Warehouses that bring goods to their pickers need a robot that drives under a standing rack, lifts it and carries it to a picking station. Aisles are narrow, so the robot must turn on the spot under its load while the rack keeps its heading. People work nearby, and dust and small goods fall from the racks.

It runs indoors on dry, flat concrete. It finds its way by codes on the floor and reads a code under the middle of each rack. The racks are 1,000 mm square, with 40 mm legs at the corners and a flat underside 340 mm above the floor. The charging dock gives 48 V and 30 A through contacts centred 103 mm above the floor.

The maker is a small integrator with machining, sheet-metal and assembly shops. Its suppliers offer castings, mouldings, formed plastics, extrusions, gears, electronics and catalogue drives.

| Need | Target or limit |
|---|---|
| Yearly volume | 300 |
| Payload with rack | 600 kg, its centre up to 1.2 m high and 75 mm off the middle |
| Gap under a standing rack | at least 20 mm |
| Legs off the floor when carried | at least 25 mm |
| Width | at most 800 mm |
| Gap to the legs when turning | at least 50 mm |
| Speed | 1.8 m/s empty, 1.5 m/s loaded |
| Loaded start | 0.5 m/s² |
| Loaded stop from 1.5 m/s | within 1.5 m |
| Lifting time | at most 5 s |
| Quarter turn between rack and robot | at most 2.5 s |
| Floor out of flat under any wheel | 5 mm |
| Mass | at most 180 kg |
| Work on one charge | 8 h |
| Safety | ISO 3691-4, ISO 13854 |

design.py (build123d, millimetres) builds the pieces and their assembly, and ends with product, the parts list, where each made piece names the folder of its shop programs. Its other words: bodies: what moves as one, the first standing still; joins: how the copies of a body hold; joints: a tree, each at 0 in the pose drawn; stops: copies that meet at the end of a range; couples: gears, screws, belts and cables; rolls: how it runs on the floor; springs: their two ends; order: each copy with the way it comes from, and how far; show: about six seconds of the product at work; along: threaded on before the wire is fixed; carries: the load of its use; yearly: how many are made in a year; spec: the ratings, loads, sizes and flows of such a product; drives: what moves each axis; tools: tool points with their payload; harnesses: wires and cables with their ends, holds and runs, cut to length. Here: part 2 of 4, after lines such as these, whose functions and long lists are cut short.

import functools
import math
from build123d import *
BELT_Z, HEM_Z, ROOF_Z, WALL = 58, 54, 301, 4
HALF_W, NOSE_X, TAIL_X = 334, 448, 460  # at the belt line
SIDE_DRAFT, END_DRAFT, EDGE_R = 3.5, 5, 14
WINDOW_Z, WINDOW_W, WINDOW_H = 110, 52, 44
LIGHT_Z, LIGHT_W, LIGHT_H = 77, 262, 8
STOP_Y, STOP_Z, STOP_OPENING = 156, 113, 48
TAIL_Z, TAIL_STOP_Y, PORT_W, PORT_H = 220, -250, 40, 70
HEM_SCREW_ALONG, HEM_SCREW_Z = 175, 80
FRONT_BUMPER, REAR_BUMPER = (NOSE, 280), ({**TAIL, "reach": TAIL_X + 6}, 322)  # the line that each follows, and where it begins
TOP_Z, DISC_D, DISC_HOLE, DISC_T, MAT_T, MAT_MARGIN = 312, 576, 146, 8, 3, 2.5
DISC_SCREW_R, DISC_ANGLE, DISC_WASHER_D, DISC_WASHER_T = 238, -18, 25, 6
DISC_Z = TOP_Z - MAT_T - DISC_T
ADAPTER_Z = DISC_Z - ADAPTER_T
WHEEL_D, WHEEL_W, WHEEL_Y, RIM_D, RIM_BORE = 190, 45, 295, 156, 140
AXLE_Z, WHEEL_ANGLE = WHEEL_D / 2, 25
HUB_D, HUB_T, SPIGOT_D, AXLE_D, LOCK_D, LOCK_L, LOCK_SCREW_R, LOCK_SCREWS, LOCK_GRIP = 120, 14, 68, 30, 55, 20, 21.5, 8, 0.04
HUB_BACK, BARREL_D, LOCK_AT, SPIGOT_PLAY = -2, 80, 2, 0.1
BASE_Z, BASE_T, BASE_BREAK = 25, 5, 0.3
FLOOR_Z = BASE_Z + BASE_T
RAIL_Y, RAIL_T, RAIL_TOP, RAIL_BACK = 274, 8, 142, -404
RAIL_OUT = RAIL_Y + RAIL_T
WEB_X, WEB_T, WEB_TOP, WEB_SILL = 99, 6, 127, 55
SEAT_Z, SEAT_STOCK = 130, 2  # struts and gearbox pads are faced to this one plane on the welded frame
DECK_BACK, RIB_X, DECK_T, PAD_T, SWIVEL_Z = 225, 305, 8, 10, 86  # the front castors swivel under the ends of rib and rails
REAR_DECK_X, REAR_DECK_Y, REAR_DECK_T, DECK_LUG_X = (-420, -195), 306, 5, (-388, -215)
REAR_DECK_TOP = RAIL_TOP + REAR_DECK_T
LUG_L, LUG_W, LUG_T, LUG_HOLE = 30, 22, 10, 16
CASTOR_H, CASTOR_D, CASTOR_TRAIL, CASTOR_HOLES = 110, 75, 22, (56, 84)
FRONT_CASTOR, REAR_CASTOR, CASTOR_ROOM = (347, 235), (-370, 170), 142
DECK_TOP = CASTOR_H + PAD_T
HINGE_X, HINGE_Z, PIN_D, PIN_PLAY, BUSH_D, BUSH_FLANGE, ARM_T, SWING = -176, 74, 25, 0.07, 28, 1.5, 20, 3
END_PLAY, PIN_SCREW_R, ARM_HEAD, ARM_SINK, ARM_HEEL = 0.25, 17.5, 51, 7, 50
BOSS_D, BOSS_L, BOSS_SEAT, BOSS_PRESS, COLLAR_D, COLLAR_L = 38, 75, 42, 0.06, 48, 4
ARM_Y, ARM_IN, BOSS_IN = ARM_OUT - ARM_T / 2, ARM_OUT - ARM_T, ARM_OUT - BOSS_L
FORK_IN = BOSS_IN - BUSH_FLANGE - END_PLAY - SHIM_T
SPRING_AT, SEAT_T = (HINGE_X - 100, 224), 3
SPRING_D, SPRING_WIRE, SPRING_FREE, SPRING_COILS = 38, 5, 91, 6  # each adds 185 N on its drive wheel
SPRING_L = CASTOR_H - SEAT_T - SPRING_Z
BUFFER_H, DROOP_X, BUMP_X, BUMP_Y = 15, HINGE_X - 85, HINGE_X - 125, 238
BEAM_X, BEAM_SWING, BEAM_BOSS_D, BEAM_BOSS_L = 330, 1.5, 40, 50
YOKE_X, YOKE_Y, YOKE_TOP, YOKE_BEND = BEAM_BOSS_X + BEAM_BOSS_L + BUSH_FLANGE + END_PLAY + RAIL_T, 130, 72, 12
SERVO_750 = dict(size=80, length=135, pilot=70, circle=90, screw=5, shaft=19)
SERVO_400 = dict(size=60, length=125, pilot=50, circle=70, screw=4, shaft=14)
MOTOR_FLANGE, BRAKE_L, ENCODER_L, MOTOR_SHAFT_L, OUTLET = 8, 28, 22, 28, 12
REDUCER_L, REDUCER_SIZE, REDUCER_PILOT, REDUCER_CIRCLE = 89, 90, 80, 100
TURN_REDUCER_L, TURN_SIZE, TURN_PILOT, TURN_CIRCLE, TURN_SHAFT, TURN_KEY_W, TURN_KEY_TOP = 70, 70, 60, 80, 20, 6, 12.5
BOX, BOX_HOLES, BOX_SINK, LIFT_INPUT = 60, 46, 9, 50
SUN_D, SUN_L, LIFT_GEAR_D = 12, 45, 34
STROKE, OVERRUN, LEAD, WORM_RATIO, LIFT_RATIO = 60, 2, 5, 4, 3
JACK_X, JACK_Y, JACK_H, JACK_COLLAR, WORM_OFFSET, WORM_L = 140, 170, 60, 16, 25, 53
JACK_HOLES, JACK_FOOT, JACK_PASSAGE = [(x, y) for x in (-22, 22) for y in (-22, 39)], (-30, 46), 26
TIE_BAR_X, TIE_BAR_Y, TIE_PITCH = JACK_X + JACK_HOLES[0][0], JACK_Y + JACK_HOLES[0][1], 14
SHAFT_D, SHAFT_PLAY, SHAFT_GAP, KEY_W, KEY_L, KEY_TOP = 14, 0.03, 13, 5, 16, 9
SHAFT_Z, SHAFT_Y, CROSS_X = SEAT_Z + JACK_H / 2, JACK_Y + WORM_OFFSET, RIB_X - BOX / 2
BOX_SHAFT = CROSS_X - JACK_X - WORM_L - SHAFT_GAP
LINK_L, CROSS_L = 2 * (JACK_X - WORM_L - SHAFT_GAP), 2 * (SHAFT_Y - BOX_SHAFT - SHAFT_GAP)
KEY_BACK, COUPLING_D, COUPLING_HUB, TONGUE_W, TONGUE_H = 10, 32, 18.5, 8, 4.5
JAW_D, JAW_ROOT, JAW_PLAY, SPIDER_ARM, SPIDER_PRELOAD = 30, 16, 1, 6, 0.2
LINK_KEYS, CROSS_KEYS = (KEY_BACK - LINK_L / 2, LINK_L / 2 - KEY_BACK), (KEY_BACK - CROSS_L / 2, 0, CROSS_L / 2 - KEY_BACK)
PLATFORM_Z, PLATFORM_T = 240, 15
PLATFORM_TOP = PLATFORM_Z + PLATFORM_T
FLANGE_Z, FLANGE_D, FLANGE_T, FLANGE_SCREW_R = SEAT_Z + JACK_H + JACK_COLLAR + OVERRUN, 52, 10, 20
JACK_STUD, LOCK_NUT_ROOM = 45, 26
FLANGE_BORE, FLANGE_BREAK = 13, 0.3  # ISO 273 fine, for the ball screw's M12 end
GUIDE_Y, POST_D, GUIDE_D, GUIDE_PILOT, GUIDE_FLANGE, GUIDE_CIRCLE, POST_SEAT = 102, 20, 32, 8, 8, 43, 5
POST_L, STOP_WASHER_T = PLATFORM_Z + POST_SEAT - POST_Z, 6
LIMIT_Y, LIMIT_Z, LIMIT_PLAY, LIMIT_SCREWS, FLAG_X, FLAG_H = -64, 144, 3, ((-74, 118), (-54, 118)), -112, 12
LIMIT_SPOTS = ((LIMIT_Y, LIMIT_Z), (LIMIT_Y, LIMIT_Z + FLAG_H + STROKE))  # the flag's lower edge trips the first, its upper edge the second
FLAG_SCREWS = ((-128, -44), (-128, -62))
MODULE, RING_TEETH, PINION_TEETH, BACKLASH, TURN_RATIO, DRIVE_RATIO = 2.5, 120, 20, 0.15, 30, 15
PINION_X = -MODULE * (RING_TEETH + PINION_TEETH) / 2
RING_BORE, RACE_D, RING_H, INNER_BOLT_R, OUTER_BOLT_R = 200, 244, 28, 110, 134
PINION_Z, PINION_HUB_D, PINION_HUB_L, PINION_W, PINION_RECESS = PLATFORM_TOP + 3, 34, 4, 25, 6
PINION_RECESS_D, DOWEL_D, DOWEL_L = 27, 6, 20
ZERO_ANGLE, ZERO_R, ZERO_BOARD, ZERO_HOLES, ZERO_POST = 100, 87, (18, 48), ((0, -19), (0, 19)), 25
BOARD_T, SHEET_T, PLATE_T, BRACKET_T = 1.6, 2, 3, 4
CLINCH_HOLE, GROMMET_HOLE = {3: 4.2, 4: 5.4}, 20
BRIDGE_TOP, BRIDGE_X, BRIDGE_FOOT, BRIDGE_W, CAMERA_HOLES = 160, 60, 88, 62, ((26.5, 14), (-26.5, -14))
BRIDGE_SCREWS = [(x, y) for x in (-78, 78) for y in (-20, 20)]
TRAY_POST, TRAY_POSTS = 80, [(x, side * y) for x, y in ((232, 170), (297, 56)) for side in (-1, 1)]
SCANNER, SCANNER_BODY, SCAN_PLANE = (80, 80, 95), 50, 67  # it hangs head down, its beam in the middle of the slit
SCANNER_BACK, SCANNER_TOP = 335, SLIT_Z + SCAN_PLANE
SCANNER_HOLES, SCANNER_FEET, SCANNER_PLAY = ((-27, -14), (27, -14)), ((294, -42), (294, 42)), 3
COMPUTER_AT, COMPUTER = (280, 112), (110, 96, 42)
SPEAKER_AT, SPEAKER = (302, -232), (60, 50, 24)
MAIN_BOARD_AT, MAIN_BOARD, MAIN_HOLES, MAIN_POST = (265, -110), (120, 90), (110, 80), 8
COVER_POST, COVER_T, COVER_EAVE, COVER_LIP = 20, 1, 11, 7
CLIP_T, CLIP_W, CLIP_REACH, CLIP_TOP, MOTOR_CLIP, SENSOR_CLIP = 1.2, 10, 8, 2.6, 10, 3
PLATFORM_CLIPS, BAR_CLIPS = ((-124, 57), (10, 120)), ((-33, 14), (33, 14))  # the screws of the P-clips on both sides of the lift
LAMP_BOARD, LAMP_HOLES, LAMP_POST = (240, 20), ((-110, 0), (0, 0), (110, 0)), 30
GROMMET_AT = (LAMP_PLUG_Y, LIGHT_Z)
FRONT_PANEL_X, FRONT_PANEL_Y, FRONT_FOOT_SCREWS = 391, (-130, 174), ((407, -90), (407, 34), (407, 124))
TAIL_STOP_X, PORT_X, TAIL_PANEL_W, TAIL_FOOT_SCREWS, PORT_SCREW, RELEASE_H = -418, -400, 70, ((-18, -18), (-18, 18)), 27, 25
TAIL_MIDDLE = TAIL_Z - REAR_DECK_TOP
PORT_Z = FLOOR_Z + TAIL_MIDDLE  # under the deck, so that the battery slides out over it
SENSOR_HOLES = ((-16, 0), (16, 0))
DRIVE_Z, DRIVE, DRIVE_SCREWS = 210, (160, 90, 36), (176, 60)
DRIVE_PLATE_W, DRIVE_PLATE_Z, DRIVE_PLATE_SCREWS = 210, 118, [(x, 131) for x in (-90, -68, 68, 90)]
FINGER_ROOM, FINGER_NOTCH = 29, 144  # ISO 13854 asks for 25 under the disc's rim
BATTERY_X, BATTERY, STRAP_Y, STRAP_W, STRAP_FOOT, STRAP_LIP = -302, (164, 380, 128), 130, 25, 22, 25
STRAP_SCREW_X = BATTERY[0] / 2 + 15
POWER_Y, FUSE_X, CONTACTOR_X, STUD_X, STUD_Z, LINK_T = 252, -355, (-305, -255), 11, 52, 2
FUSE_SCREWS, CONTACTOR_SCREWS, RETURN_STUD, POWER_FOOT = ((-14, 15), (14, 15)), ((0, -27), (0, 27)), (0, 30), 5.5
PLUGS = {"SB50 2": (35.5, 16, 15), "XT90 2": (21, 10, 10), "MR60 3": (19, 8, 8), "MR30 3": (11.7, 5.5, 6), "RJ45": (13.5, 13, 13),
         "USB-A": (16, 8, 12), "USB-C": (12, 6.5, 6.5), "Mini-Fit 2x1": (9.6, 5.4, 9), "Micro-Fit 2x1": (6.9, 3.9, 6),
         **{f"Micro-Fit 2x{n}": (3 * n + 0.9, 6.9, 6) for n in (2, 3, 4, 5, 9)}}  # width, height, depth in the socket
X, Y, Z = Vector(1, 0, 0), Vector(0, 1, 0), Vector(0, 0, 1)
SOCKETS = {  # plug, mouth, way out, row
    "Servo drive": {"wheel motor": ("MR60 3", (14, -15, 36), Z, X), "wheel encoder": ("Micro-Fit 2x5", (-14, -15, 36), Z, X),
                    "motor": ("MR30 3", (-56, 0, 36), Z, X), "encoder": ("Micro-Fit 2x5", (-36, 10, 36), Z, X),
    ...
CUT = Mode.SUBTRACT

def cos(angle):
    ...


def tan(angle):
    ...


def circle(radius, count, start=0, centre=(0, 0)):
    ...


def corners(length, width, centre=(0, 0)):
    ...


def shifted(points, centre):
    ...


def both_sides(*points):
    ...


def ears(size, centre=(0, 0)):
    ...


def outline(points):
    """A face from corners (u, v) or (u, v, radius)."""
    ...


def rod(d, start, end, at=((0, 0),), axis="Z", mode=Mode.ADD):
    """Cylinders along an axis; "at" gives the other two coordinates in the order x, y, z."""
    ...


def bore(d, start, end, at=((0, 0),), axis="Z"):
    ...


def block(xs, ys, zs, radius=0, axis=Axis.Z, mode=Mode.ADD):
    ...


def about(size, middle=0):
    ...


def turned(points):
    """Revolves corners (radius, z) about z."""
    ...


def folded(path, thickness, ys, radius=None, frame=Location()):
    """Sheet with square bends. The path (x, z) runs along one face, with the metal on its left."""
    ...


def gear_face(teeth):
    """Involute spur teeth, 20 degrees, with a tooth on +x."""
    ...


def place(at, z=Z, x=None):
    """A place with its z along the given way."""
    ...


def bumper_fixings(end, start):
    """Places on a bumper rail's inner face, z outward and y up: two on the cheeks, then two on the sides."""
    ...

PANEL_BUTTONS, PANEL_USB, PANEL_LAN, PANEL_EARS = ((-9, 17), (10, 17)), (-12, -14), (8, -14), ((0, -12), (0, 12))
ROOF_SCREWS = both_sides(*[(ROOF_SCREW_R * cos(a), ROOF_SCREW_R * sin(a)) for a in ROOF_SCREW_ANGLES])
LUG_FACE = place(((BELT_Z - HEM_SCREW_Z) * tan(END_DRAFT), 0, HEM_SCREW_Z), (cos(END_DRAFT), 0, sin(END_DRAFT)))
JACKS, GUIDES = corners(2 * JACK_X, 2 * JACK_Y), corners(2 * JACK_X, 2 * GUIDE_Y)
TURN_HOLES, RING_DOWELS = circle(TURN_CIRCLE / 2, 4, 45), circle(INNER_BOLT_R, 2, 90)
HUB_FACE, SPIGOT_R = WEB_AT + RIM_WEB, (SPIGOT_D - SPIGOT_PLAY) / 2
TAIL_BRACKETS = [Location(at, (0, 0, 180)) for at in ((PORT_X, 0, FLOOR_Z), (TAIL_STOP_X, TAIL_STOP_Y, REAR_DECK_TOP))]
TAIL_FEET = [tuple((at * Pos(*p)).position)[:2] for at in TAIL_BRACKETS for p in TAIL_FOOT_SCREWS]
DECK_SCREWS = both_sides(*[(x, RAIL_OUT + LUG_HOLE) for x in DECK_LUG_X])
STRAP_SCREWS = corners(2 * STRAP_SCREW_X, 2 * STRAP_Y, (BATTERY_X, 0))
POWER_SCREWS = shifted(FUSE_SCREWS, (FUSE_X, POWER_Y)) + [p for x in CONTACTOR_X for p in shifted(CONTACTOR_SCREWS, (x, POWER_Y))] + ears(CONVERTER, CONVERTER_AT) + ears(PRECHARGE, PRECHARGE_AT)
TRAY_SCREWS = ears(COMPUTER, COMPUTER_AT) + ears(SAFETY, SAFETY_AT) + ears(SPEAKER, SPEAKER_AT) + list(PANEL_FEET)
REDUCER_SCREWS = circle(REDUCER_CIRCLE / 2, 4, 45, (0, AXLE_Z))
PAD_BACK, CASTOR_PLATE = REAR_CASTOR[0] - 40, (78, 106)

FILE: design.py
BEAM_BOSS_INSIDE = [(BUSH_D / 2 + 0.5, 0), (BUSH_D / 2, 0.5), (BUSH_D / 2, BEAM_BOSS_L - 0.5), (BUSH_D / 2 + 0.5, BEAM_BOSS_L)]


def make_beam_boss():
    """Welded into the beam, then reamed for its two bushes."""
    with BuildPart() as boss:
        turned([(BEAM_BOSS_D / 2, 0), (BEAM_BOSS_D / 2, BEAM_BOSS_L), *BEAM_BOSS_INSIDE[::-1]])
    return boss.part


def make_gearbox_pad(thickness=SEAT_Z - DECK_TOP):
    with BuildPart() as pad:
        block(about(BOX), about(BOX), (0, thickness), 4)
        bore(6, 0, thickness, corners(BOX_HOLES, BOX_HOLES))
    return pad.part


def shell_lug_blank():
    top = HEM_SCREW_Z + 12
    low, high = ((BELT_Z - z) * tan(END_DRAFT) for z in (HEM_Z, top))
    with BuildPart() as lug:
        extrude(Plane.XZ * outline([(-18, FLOOR_Z), (WALL, FLOOR_Z), (WALL, HEM_Z), (low, HEM_Z), (high, top, 3), (-18, top, 3)]), LUG_T / 2, both=True)
    return lug.part


def make_shell_lug():
    """The rear shell's hem stands on its ledge and is screwed to its leaning edge."""
    with BuildPart() as lug:
        add(shell_lug_blank())
        with Locations(LUG_FACE):
            bore(5, -25, 1)
    return lug.part


def make_lug():
    with BuildPart() as lug:
        block(about(LUG_L), (-LUG_HOLE, LUG_W - LUG_HOLE), (-LUG_T, 0))
        bore(6, -LUG_T, 0)
    return lug.part


def make_hinge_lug():
    front = -WEB_X - WEB_T
    with BuildPart() as lug:
        extrude(outline([(HINGE_X - 38, FLOOR_Z), (front, FLOOR_Z), (front, HINGE_Z + 36), (HINGE_X - 24, HINGE_Z + 25, 20)]), RAIL_T)
        bore(PIN_D, 0, RAIL_T, [(HINGE_X, HINGE_Z)])
    return lug.part


def make_arm(sunk):
    head, belly, waist = about(2 * ARM_HEAD, AXLE_Z), HINGE_Z - 36, WEB_SILL + 8
    upper = [(ARM_HEAD, head[1], 18), (-ARM_HEAD, head[1], 18), (-ARM_HEAD, CASTOR_H - 12, 10), (HINGE_X + 70, CASTOR_H, 40), (PAD_BACK, CASTOR_H)]
    lower = [(PAD_BACK, CASTOR_H - 10, 5), (PAD_BACK + 90, ARM_HEEL, 20), (HINGE_X - 45, ARM_HEEL, 20), (HINGE_X - 20, belly, 20), (HINGE_X + 20, belly, 20),
             (-WEB_X - 16, waist, 20), (14 - WEB_X, waist, 20), (-45, head[0], 20), (ARM_HEAD, head[0], 18)]
    with BuildPart() as arm:
        extrude(outline(upper + lower), ARM_T)
        bore(BOSS_SEAT, 0, ARM_T, [(HINGE_X, HINGE_Z)])
        bore(REDUCER_PILOT, 0, ARM_T, [(0, AXLE_Z)])
        bore(6.6, 0, ARM_T, REDUCER_SCREWS)
        bore(11, *sunk, REDUCER_SCREWS)
    return arm.part


def make_left_arm():
    return make_arm((0, ARM_SINK))


def make_right_arm():
    return make_arm((ARM_T - ARM_SINK, ARM_T))


def make_castor_pad():
    """The right one is the left one turned over."""
    (x, y), nose, edge = REAR_CASTOR, SPRING_AT[0] + 25, ARM_Y + 3
    with BuildPart() as pad:
        extrude(outline([(PAD_BACK, y - 55, 8), (x + 40, y - 55, 8), (x + 52, SPRING_AT[1] - 25, 15), (nose, SPRING_AT[1] - 25, 15), (nose, edge, 2), (PAD_BACK, edge, 2)]), PAD_T)
        bore(8, 0, PAD_T, corners(*CASTOR_HOLES, REAR_CASTOR))
        bore(6, 0, PAD_T, [(BUMP_X, BUMP_Y)])
    return pad.part


BOSS_OUTSIDE = [(BOSS_SEAT / 2 - 0.5, 0), ((BOSS_SEAT + BOSS_PRESS) / 2, 1.5), ((BOSS_SEAT + BOSS_PRESS) / 2, ARM_T), (COLLAR_D / 2, ARM_T), (COLLAR_D / 2, ARM_T + COLLAR_L)]
BOSS_NECK = [(BOSS_D / 2 - 0.5, BOSS_L), (BOSS_D / 2, BOSS_L - 0.5), (BOSS_D / 2, ARM_T + COLLAR_L + 4), (BOSS_D / 2 + 4, ARM_T + COLLAR_L)]
BOSS_INSIDE = [(BUSH_D / 2 + 0.5, 0), (BUSH_D / 2, 0.5), (BUSH_D / 2, BOSS_L - 0.5), (BUSH_D / 2 + 0.5, BOSS_L)]


def make_hinge_boss():
    """Pressed into the arm; the line from wheel to castor passes between its two bushes."""
    with BuildPart() as boss:
        turned(BOSS_OUTSIDE + BOSS_NECK[::-1] + BOSS_INSIDE[::-1])
    return boss.part


SEAT_OUTSIDE = [(11, 12), (13, 8), (13, SEAT_T), (SPRING_D / 2, SEAT_T), (SPRING_D / 2, 0)]
PIN_L, BEAM_PIN_L = round(RAIL_OUT - FORK_IN + RAIL_T + 2), math.ceil(YOKE_X - RIB_X + RAIL_T + 2)
FLANGE_H = PLATFORM_Z - FLANGE_Z
FLANGE_OUTSIDE = [(14.5, FLANGE_H), (15, FLANGE_H - 0.5), (15, FLANGE_T), (FLANGE_D / 2 - 0.5, FLANGE_T), (FLANGE_D / 2, FLANGE_T - 0.5), (FLANGE_D / 2, 0)]
BOX_SCREWS = [p for y in (0, SHAFT_Y, -SHAFT_Y) for p in corners(BOX_HOLES, BOX_HOLES, (CROSS_X, y))]


def make_spring_seat():
    with BuildPart() as seat:
        turned([(0, 0), (0, SEAT_OUTSIDE[0][1]), *SEAT_OUTSIDE])
    return seat.part


def pin_outside(length):
    return [(PIN_D / 2 - 1, length), ((PIN_D - PIN_PLAY) / 2, length - 1.5), ((PIN_D - PIN_PLAY) / 2, 0), (22.5, 0), (22.5, -4)]


def make_pin(length):
    with BuildPart() as pin:
        turned([(0, -4), (0, length), *pin_outside(length)])
        bore(4.5, -4, 0, circle(PIN_SCREW_R, 2))
    return pin.part


def make_hinge_pin():
    return make_pin(PIN_L)


def make_beam_pin():
    return make_pin(BEAM_PIN_L)


def make_spring():
    with BuildPart() as spring:
        rod(SPRING_D, 0, SPRING_L)
        bore(SPRING_D - 2 * SPRING_WIRE, 0, SPRING_L)
    return spring.part


def make_rear_deck():
    back, front = REAR_DECK_X
    half = [(back, REAR_DECK_Y, 20), (front, REAR_DECK_Y, 8), (front, 62, 5), (front - 20, 50, 5)]
    with BuildPart() as deck:
        extrude(outline(half + [(x, -y, r) for x, y, r in half[::-1]]), REAR_DECK_T)
        for side in (1, -1):
            block((-365, -280), (side * 20, side * 165), (0, REAR_DECK_T), 15, mode=CUT)
        bore(6.6, 0, REAR_DECK_T, DECK_SCREWS)
        bore(5, 0, REAR_DECK_T, STRAP_SCREWS + TAIL_FEET[2:])
        bore(4, 0, REAR_DECK_T, POWER_SCREWS + ROOF_SCREWS[4:])
    return deck.part


# ======== Lift
def make_jack_flange():
    """It is bolted to the platform first. The ball screw is then turned by its socket until its shoulder bears on the hub, and the lock nut clamps the two together."""
    with BuildPart() as flange:
        r = FLANGE_BORE / 2
        turned([(r, 0), (r, FLANGE_H - FLANGE_BREAK), (r + FLANGE_BREAK, FLANGE_H), *FLANGE_OUTSIDE])
        bore(6, 0, FLANGE_T, circle(FLANGE_SCREW_R, 3))
    return flange.part


def make_guide_post():
    with BuildPart() as post:
        rod(POST_D, 0, POST_L)
        chamfer(post.edges().filter_by(GeomType.CIRCLE), 1)
        for end, way in ((0, 1), (POST_L, -1)):
            bore(8, end, end + way * 18)
            bore(6.8, end, end + way * 22)
    return post.part


def make_stop_washer():
    with BuildPart() as washer:
        rod(GUIDE_D - 2, 0, STOP_WASHER_T)
        bore(8.5, 0, STOP_WASHER_T)
    return washer.part


def keys(spots, mode=Mode.ADD, height=KEY_W):
    """DIN 6885 A keys, or their seats, on top of a shaft that lies along x."""
    with BuildSketch() as slots:
        with Locations(*[(x, 0) for x in spots]):
            SlotOverall(KEY_L, KEY_W)
    extrude(Pos(0, 0, KEY_TOP - KEY_W) * slots.sketch, height, mode=mode)


def make_keyed_shaft(length, spots):
    with BuildPart() as shaft:
        rod(SHAFT_D - SHAFT_PLAY, *about(length), axis="X")
        chamfer(shaft.edges().filter_by(GeomType.CIRCLE), 1)
        keys(spots, CUT)
    return shaft.part


def make_link_shaft():
    return make_keyed_shaft(LINK_L, LINK_KEYS)


def make_cross_shaft():
    return make_keyed_shaft(CROSS_L, CROSS_KEYS)


def make_tie_bar():
    """It lies under two jack bolts; the drive's cables are tied or clipped to it."""
    (x, y), tip = BAR_CLIPS[1], TIE_BAR_X + 7
    half = [(tip, -7, 5), (tip, 7, 5), (x + 20, 7, 3), (x + 20, y + 7, 5), (x - 8, y + 7, 5), (x - 8, 7, 3)]
    with BuildPart() as bar:
        extrude(outline(half + [(-u, v, r) for u, v, r in half[::-1]]), SHEET_T)
        bore(6.6, 0, SHEET_T, [(-TIE_BAR_X, 0), (TIE_BAR_X, 0)])
        bore(CLINCH_HOLE[4], 0, SHEET_T, BAR_CLIPS)
        with GridLocations(TIE_PITCH, 0, 10, 1):
            block(about(6), about(6), (0, SHEET_T), 1, mode=CUT)
    return bar.part


def make_limit_plate():
    with BuildPart() as plate:
        block(about(36, LIMIT_Y), (108, LIMIT_SPOTS[1][1] + 15), (0, PLATE_T), 4)
        bore(5.5, 0, PLATE_T, LIMIT_SCREWS)
        with BuildSketch():
            with Locations(*LIMIT_SPOTS):
                SlotCenterToCenter(2 * LIMIT_PLAY, 12.3, 90)
        extrude(amount=PLATE_T, mode=CUT)
    return plate.part


def make_limit_flag():
    with BuildPart() as flag:
        folded([(FLAG_X, LIMIT_Z), (FLAG_X, PLATFORM_Z), (FLAG_X - 24, PLATFORM_Z)], SHEET_T, (LIMIT_Y - 8, LIMIT_Y + 28))
        block(about(10, FLAG_X), (LIMIT_Y - 20, LIMIT_Y + 14), (LIMIT_Z + FLAG_H, PLATFORM_Z - 12), 3, Axis.X, CUT)
        bore(4.5, PLATFORM_Z - SHEET_T, PLATFORM_Z, FLAG_SCREWS)
    return flag.part


# ======== Brackets and boards
CAMERAS = [place((0, 0, BRIDGE_TOP), Z, -Y), place((0, 0, BRIDGE_TOP - PLATE_T), -Z, Y)]


def make_camera_bridge():
    with BuildPart() as bridge:
        leg, top = BRIDGE_X - PLATE_T, BRIDGE_TOP - PLATE_T
        folded([(-BRIDGE_FOOT, FLOOR_Z), (-leg, FLOOR_Z), (-leg, top), (leg, top), (leg, FLOOR_Z), (BRIDGE_FOOT, FLOOR_Z)], PLATE_T, about(BRIDGE_W))
        block(about(200), about(40), (70, top - 12), 6, Axis.X, CUT)
        bore(5.5, FLOOR_Z, FLOOR_Z + PLATE_T, BRIDGE_SCREWS)
        bore(3, top, BRIDGE_TOP, [tuple((at * Pos(*p)).position)[:2] for at in CAMERAS for p in CAMERA_HOLES])
    return bridge.part


def make_tray():
    half = [(196, 268, 8), (350, 268, 8), (350, SCANNER[1] / 2 + 2, 2), (SCANNER_BACK - 13, SCANNER[1] / 2 + 2, 4)]
    with BuildPart() as tray:
        extrude(outline(half + [(x, -y, r) for x, y, r in half[::-1]]), SHEET_T)
        bore(5.5, 0, SHEET_T, TRAY_POSTS)
        bore(CLINCH_HOLE[4], 0, SHEET_T, TRAY_SCREWS + ROOF_SCREWS[:2])
        bore(CLINCH_HOLE[3], 0, SHEET_T, corners(*MAIN_HOLES, MAIN_BOARD_AT))
    return tray.part


def make_board_cover():
    """A roof over the main board and its plugs, for what falls through the gap round the disc."""
    length, width = (size + 2 * COVER_EAVE for size in MAIN_BOARD)
    with BuildPart() as cover:
        for across, along, turn in ((length, width, 0), (width, length, 90)):
            lips = [(-across / 2, -COVER_LIP), (-across / 2, 0), (across / 2, 0), (across / 2, -COVER_LIP)]
            folded(lips, COVER_T, about(along - 4 * COVER_T), frame=Rot(0, 0, turn))
        bore(3.4, 0, COVER_T, corners(*MAIN_HOLES))
    return cover.part


def make_scanner_plate():
    """Its forked foot stands on the deck, astride the gearbox pad; its slots set the beam to the slit."""
    (x, y), back = SCANNER_FEET[1], SCANNER_BACK - BRACKET_T
    with BuildPart() as plate:
        folded([(x - 10, DECK_TOP), (SCANNER_BACK, DECK_TOP), (SCANNER_BACK, SCANNER_TOP - 2)], BRACKET_T, about(2 * y + 16))
        block((x - 20, RIB_X + 4), about(2 * y - 16), (DECK_TOP, DECK_TOP + BRACKET_T), 3, mode=CUT)
        for side in (1, -1):
            block((back, SCANNER_BACK), (side * SCANNER[1] / 2, side * SCANNER[1]), (DECK_TOP + 30, ROOF_Z), 5, Axis.X, CUT)
        with BuildSketch(Plane.YZ.offset(back)):
            with Locations(*shifted(SCANNER_HOLES, (0, SCANNER_TOP))):
                SlotCenterToCenter(2 * SCANNER_PLAY, 5.5, 90)
            with Locations((0, 175)):
                RectangleRounded(26, 50, 10)
        extrude(amount=BRACKET_T, mode=CUT)
        bore(5.5, DECK_TOP, DECK_TOP + BRACKET_T, SCANNER_FEET)
    return plate.part


def make_front_bracket():
    back = FRONT_PANEL_X - BRACKET_T
    with BuildPart() as bracket:
        folded([(back, STOP_Z + 22), (back, FLOOR_Z), (back + 32, FLOOR_Z)], BRACKET_T, FRONT_PANEL_Y)
        bore(5.5, FLOOR_Z, FLOOR_Z + BRACKET_T, FRONT_FOOT_SCREWS)
        for d, at in ((22.3, [(STOP_Y, STOP_Z)]), (GROMMET_HOLE, [(0, WINDOW_Z), GROMMET_AT]),
                      (4.5, shifted(SENSOR_HOLES, (0, WINDOW_Z))), (3, shifted(LAMP_HOLES, (0, LIGHT_Z)))):
            bore(d, back, FRONT_PANEL_X, at, "X")
    return bracket.part


def make_tail_bracket():
    """One holds the charging port, the other the stop button and the brake release."""
    with BuildPart() as bracket:
        folded([(-28, 0), (0, 0), (0, TAIL_MIDDLE + PORT_H / 2 - 1)], BRACKET_T, about(TAIL_PANEL_W))
        bore(5.5, 0, BRACKET_T, TAIL_FOOT_SCREWS)
        for d, heights in ((22.3, [TAIL_MIDDLE]), (4, about(2 * PORT_SCREW, TAIL_MIDDLE)), (12.2, [RELEASE_H])):
            bore(d, -BRACKET_T, 0, [(0, z) for z in heights], "X")
    return bracket.part


def make_drive_plate():
    """Its x runs outward from the robot's middle."""
    top, screw = ROOF_Z - WALL, ROOF_SCREWS[2]
    with BuildPart() as plate:
        folded([(RAIL_OUT + 23.5, top), (RAIL_OUT, top), (RAIL_OUT, DRIVE_PLATE_Z)], PLATE_T, about(DRIVE_PLATE_W))
        block((RAIL_OUT, HALF_W), about(FINGER_NOTCH), (DISC_Z - FINGER_ROOM, TOP_Z), 6, Axis.X, CUT)
        for d, at in ((REDUCER_CIRCLE + 20, [(0, AXLE_Z)]), (6.6, DRIVE_PLATE_SCREWS), (CLINCH_HOLE[4], corners(*DRIVE_SCREWS, (0, DRIVE_Z)))):
            bore(d, RAIL_OUT, RAIL_OUT + PLATE_T, at, "X")
        bore(CLINCH_HOLE[4], top - PLATE_T, top, both_sides((screw[1], screw[0])))
    return plate.part


def make_battery_strap():
    """The two in front stay on; with the two behind off, the pack slides out backward."""
    face, top = -BATTERY[0] / 2, BATTERY[2] - SHEET_T
    with BuildPart() as strap:
        folded([(face - STRAP_FOOT, 0), (face, 0), (face, top), (face + STRAP_LIP, top)], SHEET_T, about(STRAP_W))
        bore(5.5, 0, SHEET_T, [(-STRAP_SCREW_X, 0)])
    return strap.part


def make_bus_link():
    span = CONTACTOR_X[1] - CONTACTOR_X[0] - 2 * STUD_X
    with BuildPart() as link:
        block(about(span + 14), about(14), (0, LINK_T), 3)
        bore(5.5, 0, LINK_T, [(-span / 2, 0), (span / 2, 0)])
    return link.part


def make_board(size, holes):
    with BuildPart() as board:
        block(about(size[0]), about(size[1]), (0, BOARD_T))
        bore(3.2, 0, BOARD_T, holes)
    return board.part


def make_main_board():
    return make_board(MAIN_BOARD, corners(*MAIN_HOLES))


def make_lamp_board():
    return make_board(LAMP_BOARD, LAMP_HOLES)


def make_zero_board():
    return make_board(ZERO_BOARD, ZERO_HOLES)


# ======== Bought units
def sockets(unit):
    for plug, at, out, row in SOCKETS[unit].values():
        width, height, depth = PLUGS[plug]
        with Locations(place(at, out, row)):
            block(about(width + 0.4), about(height + 0.4), (-depth - 0.2, 1), mode=CUT)
            block(about(width / 2), about(1), (-depth - 0.2, -0.5))  # its contacts


def servo_holes(servo):
    return circle(servo["circle"] / 2, 4, 45)


def servo_outlets(servo):
    """Middles of the power and the encoder lead's outlet."""
    y = (servo["size"] + OUTLET) / 2
    return (-14, y, ENCODER_L + BRAKE_L + 8 - servo["length"]), (14, y, ENCODER_L / 2 - servo["length"])


def servo_section(servo, start, end, outlet=None):
    with BuildSketch() as section:
        Rectangle(servo["size"], servo["size"])
        across = servo["circle"] - 2 * servo["screw"] - 2
        Rectangle(across, across, 45, mode=Mode.INTERSECT)
    extrude(Pos(0, 0, start) * section.sketch, end - start)
    if outlet:
        block(about(OUTLET, outlet[0]), (outlet[1] - OUTLET, outlet[1] + OUTLET / 2), about(OUTLET, outlet[2]), 2)


def make_servo_stator(servo):
    back = ENCODER_L + BRAKE_L - servo["length"]
    with BuildPart() as stator:
        block(about(servo["size"]), about(servo["size"]), (-MOTOR_FLANGE, 0), 4)
        servo_section(servo, back, -MOTOR_FLANGE, servo_outlets(servo)[0])
        rod(servo["pilot"], 0, 3)
        bore(servo["shaft"] + 0.1, back, 3)
        bore(servo["size"] / 2 + 1, back + 8, -12)
        bore(servo["screw"] + 0.5, -MOTOR_FLANGE, 0, servo_holes(servo))
    return stator.part


def make_servo_brake(servo):
    back = ENCODER_L - servo["length"]
    with BuildPart() as brake:
        servo_section(servo, back, back + BRAKE_L)
        bore(servo["shaft"] + 0.1, back, back + BRAKE_L)
        bore(servo["size"] * 0.7 + 1, back + 20, back + 24)
    return brake.part


def make_servo_encoder(servo):
    back = -servo["length"]
    with BuildPart() as encoder:
        servo_section(servo, back, back + ENCODER_L, servo_outlets(servo)[1])
        bore(36, back + 4, back + ENCODER_L)
    return encoder.part


def motor_key(servo, mode=Mode.ADD):
    block((0, servo["shaft"] / 2 + 2), about(KEY_W), (4, MOTOR_SHAFT_L), mode=mode)


def make_servo_rotor(servo):
    back = ENCODER_L - servo["length"]
    with BuildPart() as rotor:
        rod(servo["shaft"], back - 10, MOTOR_SHAFT_L)
        rod(servo["size"] / 2, back + BRAKE_L + 8.1, -12.1)  # magnets
        rod(servo["size"] * 0.7, back + 20.3, back + 23.7)  # brake disc
        rod(32, back - 10, back - 8)  # code disc
        motor_key(servo)
    return rotor.part


def make_input_hub(servo, length):
    """A reducer's input with its first pinion; z = 0 is the motor's face."""
    with BuildPart() as hub:
        rod(servo["shaft"] + 10, 6, MOTOR_SHAFT_L + 2)
        rod(servo["shaft"] + 16, 16, 24)  # its bearing
        rod(SUN_D, MOTOR_SHAFT_L + 2, length)
        bore(servo["shaft"], 0, MOTOR_SHAFT_L)
        motor_key(servo, CUT)
    return hub.part


def motor_seat(servo, at, length):
    with Locations(at):
        bore(servo["pilot"], 0, 4)
        bore(servo["shaft"] + 11, 0, length)
        bore(servo["shaft"] + 16.1, 15.9, 24.1)
        bore(servo["screw"], 0, 12, servo_holes(servo))


TAPERS = (-38, -10)  # the two 32006 bearings in the wheel reducer


def make_wheel_reducer():
    with BuildPart() as case:
        for zs in ((-REDUCER_L, 14 - REDUCER_L), (-14, 0)):
            block(about(REDUCER_SIZE), about(REDUCER_SIZE), zs, 6)
        rod(REDUCER_SIZE - 2, -REDUCER_L, 0)
        rod(REDUCER_PILOT - 0.04, 0, 16)
        chamfer(case.edges().sort_by(Axis.Z)[-1], 1)
        motor_seat(SERVO_750, Pos(0, 0, -REDUCER_L), 36)
        bore(72, -56, -41)
        bore(46, -56, 16)
        for z in TAPERS:
            bore(55, z, z + 17)
        bore(6, -14, 0, circle(REDUCER_CIRCLE / 2, 4, 45))
    return case.part


def make_wheel_shaft():
    shoulder = WHEEL_Y + HUB_BACK - ARM_IN
    with BuildPart() as shaft:
        rod(AXLE_D, -50, WHEEL_Y + HUB_FACE - ARM_IN)
        chamfer(shaft.edges().sort_by(Axis.Z)[-1], 1)
        rod(70, -52, -42)  # planet carrier
        rod(36, TAPERS[1] + 17, shoulder)
        bore(SUN_D + 0.2, -52, SUN_L - REDUCER_L + 0.2)
    return shaft.part


def make_ring(outer, inner, length):
    with BuildPart() as ring:
        rod(outer, 0, length)
        bore(inner, 0, length)
    return ring.part


TURN_TAPERS = (-18, -1)  # the two 32005 bearings in the turn reducer
TURN_SHAFT_END = PINION_Z - PLATFORM_Z + PINION_HUB_L + PINION_W - PINION_RECESS - 0.5


def make_turn_reducer():
    """Its nose carries the outer bearing through the platform, up to the pinion."""
    with BuildPart() as case:
        block(about(BOX), about(BOX), (-TURN_REDUCER_L, 14 - TURN_REDUCER_L), 4)
        block(about(TURN_SIZE), about(TURN_SIZE), (-12, 0), 4)
        rod(TURN_SIZE - 4, 14 - TURN_REDUCER_L, 0)
        rod(TURN_PILOT - 0.04, 0, PLATFORM_T)
        chamfer(case.edges().sort_by(Axis.Z)[-1], 1)
        motor_seat(SERVO_400, Pos(0, 0, -TURN_REDUCER_L), 36)
        bore(48, -37, -20)
        bore(25.1, -20, PLATFORM_T)
        for z in TURN_TAPERS:
            bore(47.1, z - 0.1, z + 15.1)
        bore(5, -12, 0, TURN_HOLES)
    return case.part


def make_turn_shaft():
    seat = PINION_Z - PLATFORM_Z
    with BuildPart() as shaft:
        rod(46, -33, -21)  # planet carrier
        rod(25, -21, seat)
        for z in TURN_TAPERS:
            rod(47, z, z + 15)
        rod(TURN_SHAFT - SHAFT_PLAY, seat, TURN_SHAFT_END)
        block((0, TURN_KEY_TOP), about(TURN_KEY_W - SHAFT_PLAY), (seat + 1, seat + 21))
        bore(6, TURN_SHAFT_END - 14, TURN_SHAFT_END)
        bore(SUN_D + 0.2, -33, SUN_L - TURN_REDUCER_L + 0.2)
    return shaft.part


def gearbox_cube():
    block(about(BOX), about(BOX), about(BOX), 4)
    bore(6.6, *about(BOX), corners(BOX_HOLES, BOX_HOLES))
    bore(11, BOX / 2 - BOX_SINK, BOX / 2, corners(BOX_HOLES, BOX_HOLES))


def make_lift_reducer():
    with BuildPart() as case:
        gearbox_cube()
        block((-LIFT_INPUT, 14 - LIFT_INPUT), about(BOX), about(BOX), 4, Axis.X)
        rod(50, -LIFT_INPUT, -BOX / 2, axis="X")
        motor_seat(SERVO_400, place((-LIFT_INPUT, 0, 0), X, Z), 40)
        bore(25.1, *about(BOX), axis="Y")
        bore(LIFT_GEAR_D + 1, *about(20.2), axis="Y")
    return case.part


def make_lift_hub():
    with BuildPart() as hub:
        rod(25, *about(BOX + 4), axis="Y")
        rod(LIFT_GEAR_D, *about(20), axis="Y")  # its gear
        bore(SHAFT_D, *about(BOX + 4), axis="Y")
        block(about(KEY_W), about(BOX + 4), (0, KEY_TOP + 0.3), mode=CUT)
    return hub.part


def make_mitre_box():
    with BuildPart() as case:
        gearbox_cube()
        block(about(34), about(34), about(36), mode=CUT)
        for axis in "XY":
            rod(32, -BOX / 2 - 16, -BOX / 2, axis=axis)
            bore(SHAFT_D + 0.1, -BOX, 0, axis=axis)
            bore(24.1, -42.1, -29.9, axis=axis)
    return case.part

def make_mitre_shaft():
    with BuildPart() as shaft:
        rod(SHAFT_D, -BOX_SHAFT, -16, axis="X")
        chamfer(shaft.edges().sort_by(Axis.X)[0], 1)
        rod(24, -42, -30, axis="X")  # its bearings
        with Locations(place((-13, 0, 0), X)):
            Cone(16, 9, 7)  # mitre gear
        keys([KEY_BACK - BOX_SHAFT])
    return shaft.part


def make_coupling_hub():
    """Between two shafts that have bearings. Its tongue lies as its keyway does, so a shaft with its keys up drops into the discs from above."""
    with BuildPart() as hub:
        rod(COUPLING_D, -COUPLING_HUB, TONGUE_H, axis="X")
        for side in (1, -1):
            block((0, TONGUE_H), (side * TONGUE_W / 2, side * COUPLING_D), about(COUPLING_D), mode=CUT)
        bore(SHAFT_D, -COUPLING_HUB, TONGUE_H, axis="X")
        block((-COUPLING_HUB, TONGUE_H), about(KEY_W), (0, KEY_TOP + 0.3), mode=CUT)  # DIN 6885
        bore(4, 0, COUPLING_D, [(-KEY_BACK, 0)])
    return hub.part


def make_coupling_disc():
    with BuildPart() as disc:
        rod(COUPLING_D, 0.5, SHAFT_GAP - 0.5, axis="X")
        block((0, TONGUE_H), about(TONGUE_W), about(2 * COUPLING_D), mode=CUT)
        block((SHAFT_GAP - TONGUE_H - 0.5, SHAFT_GAP), about(2 * COUPLING_D), about(TONGUE_W), mode=CUT)
    return disc.part


def spider_arms(width, xs, mode):
    with Locations(Rot(45, 0, 0), Rot(-45, 0, 0)):
        block(xs, about(width), about(2 * JAW_D), mode=mode)


def make_jaw_hub():
    with BuildPart() as hub:
        rod(JAW_D, -COUPLING_HUB, SHAFT_GAP - JAW_PLAY, axis="X")
        for side in (1, -1):
            extrude(Plane.YZ * outline([(0, 0), (JAW_D, side * JAW_D), (-JAW_D, side * JAW_D)]), SHAFT_GAP, mode=CUT)
        spider_arms(SPIDER_ARM, (0, SHAFT_GAP), CUT)
        bore(JAW_ROOT, 0, SHAFT_GAP, axis="X")
        bore(SHAFT_D, -COUPLING_HUB, 0, axis="X")
        block((-COUPLING_HUB, 0), about(KEY_W), (0, KEY_TOP + 0.3), mode=CUT)  # DIN 6885
        bore(4, 0, JAW_D, [(-KEY_BACK, 0)])
    return hub.part


def make_spider():
    """Squeezed between the jaws of both hubs, it centres the link shaft on the worm, whose bearings carry it."""
    xs = (JAW_PLAY, SHAFT_GAP - JAW_PLAY)
    with BuildPart() as spider:
        spider_arms(SPIDER_ARM + SPIDER_PRELOAD, xs, Mode.ADD)
        rod(JAW_D, *xs, axis="X", mode=Mode.INTERSECT)
        rod(JAW_ROOT, *xs, axis="X")
        rod(3, 0, SHAFT_GAP, circle((JAW_D + JAW_ROOT) / 4, 4, 45), "X")  # pips keep the hubs apart
    return spider.part


def make_jack_case():
    with BuildPart() as case:
        block(about(BOX), JACK_FOOT, (0, JACK_H), 5)
        rod(40, JACK_H, JACK_H + JACK_COLLAR)  # wiper collar, the lower hard stop
        bore(20.4, 0, JACK_H + JACK_COLLAR)
        bore(35.5, 8, JACK_H - 8)
        bore(SHAFT_D + 0.1, *about(BOX), [(WORM_OFFSET, JACK_H / 2)], "X")
        for side in (1, -1):
            bore(19.1, side * 19.9, side * 27.1, [(WORM_OFFSET, JACK_H / 2)], "X")
        bore(6.6, 0, JACK_H, JACK_HOLES)
    return case.part


def make_jack_worm():
    with BuildPart() as worm:
        rod(SHAFT_D, -WORM_L, WORM_L, axis="X")
        chamfer(worm.edges().filter_by(GeomType.CIRCLE), 1)
        for side in (1, -1):
            rod(19, side * 20, side * 27, axis="X")  # its bearings
        keys([KEY_BACK - WORM_L, WORM_L - KEY_BACK])
    return worm.part


def make_jack_screw():
    shoulder = FLANGE_Z - SEAT_Z
    with BuildPart() as screw:
        rod(20, 6 - STROKE, shoulder)
        rod(12, shoulder, shoulder + JACK_STUD)
        hexagon(6, shoulder + JACK_STUD - 5, shoulder + JACK_STUD, CUT)
    return screw.part


def make_guide_bush():
    with BuildPart() as bush:
        rod(GUIDE_D, -GUIDE_PILOT, 42 - GUIDE_PILOT)
        rod(54, 0, GUIDE_FLANGE)
        bore(POST_D + 0.04, -GUIDE_PILOT, 42)
        bore(5.5, 0, GUIDE_FLANGE, circle(GUIDE_CIRCLE / 2, 4, 45))
    return bush.part


RING_RISE = ADAPTER_Z - RING_H - PLATFORM_TOP


def make_inner_ring():
    with BuildPart() as ring:
        rod(RACE_D - 0.1, 0, RING_H)
        rod(RACE_D + 5.9, 13.05, 20.95)  # the row of balls
        bore(RING_BORE, 0, RING_H)
        bore(9, 0, RING_H, circle(INNER_BOLT_R, 12, 15))
        bore(14, RING_H - 8, RING_H, circle(INNER_BOLT_R, 12, 15))
        bore(DOWEL_D, 0, DOWEL_L / 2 + 2, RING_DOWELS)  # H7, for ISO 2338 m6
    return ring.part


def make_gear_ring():
    with BuildPart() as ring:
        extrude(gear_face(RING_TEETH), RING_H, dir=Z)
        bore(RACE_D, 0, RING_H)
        bore(RACE_D + 6, 13 - RING_RISE, 21 - RING_RISE)
        bore(8, RING_H - 18, RING_H, circle(OUTER_BOLT_R, 12))
    return ring.part


def make_locking_assembly():
    """It slides in loose, by hand. Its screws then draw the cones together, which close on the shaft and spread in the hub."""
    with BuildPart() as lock:
        add(make_ring(LOCK_D + LOCK_GRIP, AXLE_D - LOCK_GRIP, LOCK_L))  # with its screws drawn up
        bore(6, 2, LOCK_L, circle(LOCK_SCREW_R, LOCK_SCREWS))
    return lock.part


def make_castor_plate():
    with BuildPart() as plate:
        block(*map(about, CASTOR_PLATE), (-5, 0), 8)
        rod(72, -15, -5)
        bore(40.1, -15, -5)
        bore(60.1, -12.05, -6.95)  # ball race
        bore(9, -5, 0, corners(*CASTOR_HOLES))
    return plate.part


def make_castor_fork():
    axle = CASTOR_D / 2 - CASTOR_H
    with BuildPart() as fork:
        rod(60, -12, -7)
        rod(40, -16, -12)
        rod(70, -26, -16)
        extrude(Plane.XZ * outline([(25, -26), (-33, -26), (-CASTOR_TRAIL - 18, axle - 17, 14), (-CASTOR_TRAIL + 14, axle - 17, 14)]), 5, both=True)
        bore(15.1, -5, 5, [(-CASTOR_TRAIL, axle)], "Y")
    return fork.part


def make_castor_wheels():
    with BuildPart() as wheels:
        for side in (1, -1):
            turned([(0, side * 5.5), (CASTOR_D / 2, side * 5.5, 3), (CASTOR_D / 2, side * 30, 3), (0, side * 30)])
        rod(15, -6, 6)
    return wheels.part


def make_hinge_bush():
    with BuildPart() as bush:
        rod(BUSH_D, -10, 0)
        rod(35, 0, BUSH_FLANGE)
        bore(PIN_D, -10, BUSH_FLANGE)
    return bush.part


def make_buffer():
    with BuildPart() as buffer:
        rod(20, 0, BUFFER_H)
        rod(6, -BASE_T, 0)
    return buffer.part


def make_key():
    with BuildPart() as key:
        with BuildSketch():
            SlotOverall(KEY_L, KEY_W)
        extrude(amount=KEY_W)
        chamfer(key.edges().filter_by(Plane.XY), 0.3)
    return key.part


def make_eared_box(size, unit=None, fins=0):
    with BuildPart() as box:
        block(about(size[0]), about(size[1]), (0, size[2]), 3)
        block(about(size[0] + 26), about(size[1] - 12), (0, 2), 3)
        bore(4.5, 0, 2, ears(size))
        if fins:
            with GridLocations(0, 8, 1, fins):
                block(about(size[0]), about(4), (size[2] - 5, size[2]), mode=CUT)
        if unit:
            sockets(unit)
    return box.part


AERIALS = ((-30, COMPUTER[1] / 2 - 12), (30, COMPUTER[1] / 2 - 12))


def make_aerial():
    with BuildPart() as aerial:
        rod(9, 0, 28)
        fillet(aerial.edges().sort_by(Axis.Z)[-1], 3)
    return aerial.part


def make_speaker():
    with BuildPart() as speaker:
        add(make_eared_box(SPEAKER))
        with Locations((0, 0, SPEAKER[2] - 3)):
            Cone(8, 20, 6, mode=CUT)
    return speaker.part


def make_servo_drive():
    with BuildPart() as drive:
        block(about(DRIVE[0]), about(DRIVE[1]), (0, DRIVE[2]), 2)
        block(about(DRIVE_SCREWS[0] + 14), about(DRIVE[1]), (0, 3), 3)
        bore(4.5, 0, 3, corners(*DRIVE_SCREWS))
        sockets("Servo drive")
    return drive.part


def make_battery():
    with BuildPart() as battery:
        block(about(BATTERY[0]), about(BATTERY[1]), (0, BATTERY[2]), 4, Axis.Y)
        for side in (1, -1):  # the straps lie in these channels
            block(about(BATTERY[0]), about(STRAP_W + 1, side * STRAP_Y), (BATTERY[2] / 2, BATTERY[2]), mode=CUT)
        block(about(BATTERY[0]), about(BATTERY[1]), (0, BATTERY[2] - SHEET_T), 4, Axis.Y)
        back = -BATTERY[0] / 2
        grip = [(back, 55), (back - 32, 55, 12), (back - 32, -55, 12), (back, -55), (back, -47), (back - 24, -47, 4), (back - 24, 47, 4), (back, 47)]
        extrude(Pos(0, 0, BATTERY[2] - 32) * outline(grip), 12)  # its handle
        sockets("Battery")
    return battery.part


def studs(spots):
    rod(12, STUD_Z - 4, STUD_Z, spots)
    rod(5, STUD_Z, STUD_Z + 10, spots)


def make_contactor():
    with BuildPart() as contactor:
        rod(40, 0, STUD_Z - 4)
        block(about(16), about(66), (0, POWER_FOOT), 6)
        bore(4.5, 0, POWER_FOOT, CONTACTOR_SCREWS)
        studs([(-STUD_X, 0), (STUD_X, 0)])
    return contactor.part


def make_fuse_block():
    with BuildPart() as fuse:
        block(about(40), (-11, 41), (0, STUD_Z - 4), 3)
        block(about(7), about(12), (STUD_Z - 4, STUD_Z + 4), 1)  # the fuse link
        bore(4.5, 0, POWER_FOOT, FUSE_SCREWS)
        bore(9, POWER_FOOT, STUD_Z, FUSE_SCREWS)
        studs([(-STUD_X, 0), (STUD_X, 0), RETURN_STUD])
    return fuse.part


def make_camera():
    with BuildPart() as camera:
        block(about(BRIDGE_W), about(44), (0, 4), 3)
        block(about(44), about(44), (4, 32), 3)
        rod(52, 32, 42)  # ring light
        bore(30, 36, 42)
        rod(20, 36, 45)  # lens
        bore(3.4, 0, 4, both_sides(*CAMERA_HOLES))
        sockets("Camera")
    return camera.part


def make_scanner():
    """The origin is the middle of its upper rear edge."""
    depth, width, height = SCANNER
    with BuildPart() as scanner:
        block((0, depth), about(width), (-SCANNER_BODY, 0), 5)
        with Locations((depth / 2, 0, -(SCANNER_BODY + height) / 2)):
            Cone(29, 37, height - SCANNER_BODY)  # optical window
        bore(5, 0, 10, SCANNER_HOLES, "X")
    return scanner.part


def make_obstacle_sensor():
    with BuildPart() as sensor:
        block(about(WINDOW_W - 3), about(WINDOW_H - 3), (0, 46), 3)
        block(about(WINDOW_W - 8), about(WINDOW_H - 8), (36, 46), 2, mode=CUT)
        rod(14, 36, 39, [(-10, 0), (10, 0)])
        bore(4, 0, 10, SENSOR_HOLES)
        sockets("Obstacle sensor")
    return sensor.part


def make_charging_port():
    with BuildPart() as port:
        block(about(PORT_W), about(PORT_H), (0, 50), 3)
        block(about(28), about(40), (38, 50), 3, mode=CUT)
        block(about(30), about(7), (38, 49))  # a rib between the poles, with the two pilot sockets
        bore(3, 41, 49, [(-6, 0), (6, 0)])
        bore(4.5, 0, 5, [(0, -PORT_SCREW), (0, PORT_SCREW)])
        bore(9, 5, 50, [(0, -PORT_SCREW), (0, PORT_SCREW)])
    return port.part


def make_charging_contact():
    with BuildPart() as contact:
        block(about(20), about(10), (38, 44), 2)
    return contact.part


def make_stop_body():
    with BuildPart() as body:
        rod(29.5, 0, 11)
        fillet(body.edges().sort_by(Axis.Z)[-1], 1.2)
        rod(22, -13, 0)
        bore(18.34, 5, 11)
    return body.part


def make_stop_head():
    """A key in its face releases it, so the front one may lie in the nose's hole."""
    with BuildPart() as head:
        turned([(0, 10.2), (9.02, 10.2), (9.02, 20), (20, 20, 1.5), (20, 39, 9.5), (0, 39)])
        bore(14, 38.5, 39)
        block(about(2), about(8), (25, 39), mode=CUT)  # keyway
    return head.part


def make_stop_nut():
    with BuildPart() as nut:
        rod(29, -8, -2)
        bore(2.9, -8, -2, circle(14.5, 12))
        bore(22, -8, -2)
    return nut.part


STOP_BLOCKS, STOP_TERMINAL_Z = (10, 38), -39


def make_stop_contacts():
    screws = corners(STOP_BLOCKS[0], STOP_BLOCKS[1] - 10)
    with BuildPart() as contacts:
        block(about(29.5), about(29.5), (-19, -13), 2)
        with GridLocations(STOP_BLOCKS[0], 0, 2, 1):
            block(about(9.7), about(STOP_BLOCKS[1]), (-47, -19))
        with Locations(*corners(*STOP_BLOCKS)):
            block(about(4.5), about(12), about(4.5, STOP_TERMINAL_Z), mode=CUT)  # the wires go in at the blocks' ends
        bore(6.5, -47, -44, screws)
        rod(5.5, -46, -43.6, screws)
        with Locations(*screws):
            block(about(5.5), about(1), (-47, -45.2), mode=CUT)
    return contacts.part


def make_panel_button():
    with BuildPart() as button:
        rod(14, 0, 1.5)
        rod(8, 1.5, 2.5)
        rod(12, -16, 0)
    return button.part


def make_panel_socket(width, opening, depth):
    with BuildPart() as socket:
        block(about(width), about(30), (-7, 0), 3)
        block(about(width), about(18), (-depth, -7), 2)
        block(about(opening[0]), about(opening[1]), (-11, 0), mode=CUT)
        bore(3, -7, 0, PANEL_EARS)
    return socket.part


def make_plain_rod(d, length):
    with BuildPart() as piece:
        rod(d, -length, 0)
    return piece.part


def make_tie_mount():
    with BuildPart() as mount:
        block(about(19), about(19), (0, 2), 2)
        block(about(6), about(8), (2, TIE_H))
        block(about(4), about(8), (2, TIE_H - 1.4), mode=CUT)
    return mount.part


def make_p_clip(d):
    """The origin lies under its screw; the cable runs along y."""
    loop, bend, end = (d + CLIP_T) / 2, 1 + CLIP_T / 2, CLIP_W / 2
    x, z, upper = -d / 2 - CLIP_REACH, d / 2 + CLIP_T, CLIP_TOP - CLIP_T / 2
    fall = math.degrees(math.asin((z - upper - bend) / (loop + bend)))
    knee = x + (loop + bend) * cos(fall)
    with BuildPart() as clip:
        with BuildLine(Plane.XZ) as band:
            Line((end, CLIP_T / 2), (x, CLIP_T / 2))
            CenterArc((x, z), loop, -90, -270 - fall)
            CenterArc((knee, upper + bend), bend, 180 - fall, 90 + fall)
            Line((knee, upper), (end, upper))
        with BuildSketch(Plane((end, 0, CLIP_T / 2), x_dir=Y, z_dir=-X)):
            Rectangle(CLIP_W, CLIP_T)
        sweep(path=band.line)
        fillet(clip.edges().filter_by(Axis.Z).group_by(Axis.X)[-1], 4)
        bore(4.4, 0, CLIP_TOP)
    return clip.part


# ======== Standard parts
CAP_HEAD = {3: 5.5, 4: 7, 5: 8.5, 6: 10, 8: 13, 12: 18}
HEX_KEY = {3: 2.5, 4: 3, 5: 4, 6: 5, 8: 6, 12: 10}
SMALL_KEY = {3: 2, 4: 2.5, 5: 3, 6: 4, 8: 5}
PITCH = {3: 0.5, 4: 0.7, 5: 0.8, 6: 1, 8: 1.25, 12: 1.75}
TIE_H = 5


def hexagon(flats, start, end, mode=Mode.ADD):
    extrude(Pos(0, 0, start) * outline(circle(flats / 2 / cos(30), 6)), end - start, mode=mode)


@functools.cache
def make_screw(name):
    standard, size = name.split()
    d, length = (float(v) for v in size.lstrip("M").split("x"))
    tip = [(0, -length), (0.4 * d, -length), (d / 2, 0.1 * d - length)]
    with BuildPart() as screw:
        if standard == "ISO4762":
            turned(tip + [(d / 2, 0), (CAP_HEAD[d] / 2, 0), (CAP_HEAD[d] / 2, 0.9 * d), (CAP_HEAD[d] / 2 - 0.1 * d, d), (0, d)])
            hexagon(HEX_KEY[d], 0.45 * d, d, CUT)
        elif standard == "ISO10642":
            turned(tip + [(d / 2, -0.62 * d), (1.12 * d, 0), (0, 0)])
            hexagon(SMALL_KEY[d], -0.44 * d, 0, CUT)
        elif standard == "ISO7380":
            turned(tip + [(d / 2, 0), (0.95 * d, 0), (0.95 * d, 0.1 * d), (0.6 * d, 0.55 * d, 0.3 * d), (0, 0.55 * d)])
            hexagon(SMALL_KEY[d], 0.2 * d, d, CUT)
        elif standard == "ISO4026":
            turned(tip + [(d / 2, 0), (0, 0)])
            hexagon(d / 2, -d / 2, 0, CUT)
        else:
            turned([(0, -length), (0.1 * d, -length), (d / 2, 0.8 * d - length), (d / 2, 0), (0.94 * d, 0), (0.94 * d, 0.8 * d, 0.35 * d), (0, 0.8 * d)])
            hexagon(0.7 * d, 0.4 * d, d, CUT)
    return screw.part


def make_nut(d, flats, height):
    with BuildPart() as nut:
        hexagon(flats, 0, height)
        bore(d, 0, height)
    return nut.part


def make_dowel():
    with BuildPart() as dowel:
        rod(DOWEL_D, 0, DOWEL_L)
        chamfer(dowel.edges().filter_by(GeomType.CIRCLE), 0.6)
    return dowel.part


def make_clinch_nut(d, across, height):
    with BuildPart() as nut:
        rod(across, 0, height)
        rod(CLINCH_HOLE[d], -0.9, 0)
        bore(d, -0.9, height)
    return nut.part


def make_grommet():
    neck, barb = GROMMET_HOLE / 2 - 0.1, -BRACKET_T - 0.2
    with BuildPart() as grommet:
        turned([(8.4, 2, 1), (12, 2, 1), (12, 0), (neck, 0), (neck, barb), (neck + 0.5, barb), (neck - 0.4, barb - 4), (8.4, barb - 4)])
        for length, width in ((30, 2), (2, 30)):
            block(about(length), about(width), (barb - 4, 0), mode=CUT)
    return grommet.part


def make_standoff(d, flats, length, stud):
    with BuildPart() as standoff:
        hexagon(flats, 0, length)
        rod(d, -stud, 0)
        bore(d, length - min(12, length - 2), length)
    return standoff.part


# ======== Where the copies stand
HALF_TURN = Rot(0, 0, 180)
SIDES = (Location(), HALF_TURN)  # left, right; also nose, tail


def on(points, z, way=Z, frame=Location()):
    return [frame * place((x, y, z), way) for x, y in points]


def upright(y, thickness):
    """A plate drawn in side view, with its middle at y."""
    return place((0, y + thickness / 2, 0), -Y)


def each(frames, *places):
    return [frame * at for frame in frames for at in places]


WHEELS = each(SIDES, place((0, WHEEL_Y, AXLE_Z), Y) * Rot(0, 0, WHEEL_ANGLE))
REDUCERS = each(SIDES, place((0, ARM_IN, AXLE_Z), Y, -X))
WHEEL_MOTORS = each(REDUCERS, Pos(0, 0, -REDUCER_L))
SMALL_MOTORS = [place((CROSS_X - LIFT_INPUT, 0, SHAFT_Z), X, Z), Pos(PINION_X, 0, PLATFORM_Z - TURN_REDUCER_L)]  # lift, turn
JACK_AT = [Location((x, y, SEAT_Z), (0, 0, 0 if y > 0 else 180)) for x, y in JACKS]
MITRES = [Pos(CROSS_X, SHAFT_Y, SHAFT_Z), Location((CROSS_X, -SHAFT_Y, SHAFT_Z), (0, 0, -90))]
LINKS, CROSS = on(both_sides((0, SHAFT_Y)), SHAFT_Z), Location((CROSS_X, 0, SHAFT_Z), (0, 0, 90))
KEY_ASIDE = Rot(90, 0, 0)
WORMS = each(JACK_AT, Pos(0, WORM_OFFSET, JACK_H / 2) * KEY_ASIDE)
MITRE_SHAFTS = [MITRES[0], MITRES[0] * Rot(0, 0, 90) * KEY_ASIDE, MITRES[1] * KEY_ASIDE, MITRES[1] * Rot(0, 0, 90)]
COUPLED = [  # each hub: the group that it is fitted in, the body that it turns with, and its place, with x out of the shaft's end and z toward the key
    *[(f"jack {k}", body, WORMS[k - 1] * turn * Pos(WORM_L, 0))
      for k, body, turns in ((1, "left shaft", SIDES), (2, "right shaft", SIDES), (3, "left shaft", SIDES[:1]), (4, "right shaft", SIDES[1:])) for turn in turns],
    *[(f"{hand} link", f"{hand} shaft", at * turn * Pos(LINK_L / 2, 0)) for hand, at in zip(("left", "right"), LINKS) for turn in SIDES],
    *[(f"{hand} mitre", f"{body} shaft", at * HALF_TURN * Pos(BOX_SHAFT, 0))
      for hand, body, at in zip(("left", "left", "right", "right"), ("left", "cross", "cross", "right"), MITRE_SHAFTS)],
    *[("lift drive", "cross shaft", CROSS * turn * Pos(CROSS_L / 2, 0)) for turn in SIDES],
]
OLDHAM, JAWS = ([hub for hub in COUPLED if (hub[2].position.X < JACK_X) == on_link] for on_link in (False, True))
WITH_DISC, WITH_SPIDER = ([hub for hub in hubs if hub[2].z_axis.direction.Z < 0.5] for hubs in (OLDHAM, JAWS))
COUPLING_PARTS = {"Coupling hub": OLDHAM, "Coupling disc": WITH_DISC, "Jaw hub": JAWS, "Spider": WITH_SPIDER, "Set screw": COUPLED}
CASTORS = on(both_sides(FRONT_CASTOR, REAR_CASTOR), CASTOR_H)
DISC = Rot(0, 0, DISC_ANGLE)
PINION = Location((PINION_X, 0, 0), (0, 0, 180 / PINION_TEETH))
BUMPER_FIXINGS = [each([frame], *bumper_fixings(*bumper)) for frame, bumper in zip(SIDES, (FRONT_BUMPER, REAR_BUMPER))]
DRIVES = each(SIDES, place((0, RAIL_OUT, DRIVE_Z), -Y))
STOPS = [place((FRONT_PANEL_X, STOP_Y, STOP_Z), X), place((TAIL_STOP_X, TAIL_STOP_Y, TAIL_Z), -X)]  # the rear head stands 23 proud
RELEASE, SCANNER_PLATE = TAIL_BRACKETS[1] * place((0, 0, RELEASE_H), X), place((SCANNER_BACK - BRACKET_T, 0, 0), X)
PORT, SENSOR, LAMPS = place((PORT_X, 0, PORT_Z), -X), place((FRONT_PANEL_X, 0, WINDOW_Z), X), place((FRONT_PANEL_X, 0, LIGHT_Z), X)
LIMIT = place((-WEB_X, 0, 0), X)
LIMITS = on(LIMIT_SPOTS, 0, frame=LIMIT)
POWER = on([(x, POWER_Y) for x in (FUSE_X, *CONTACTOR_X)], REAR_DECK_TOP)
TIE_BARS = each(SIDES, Pos(0, TIE_BAR_Y, SEAT_Z + JACK_H))
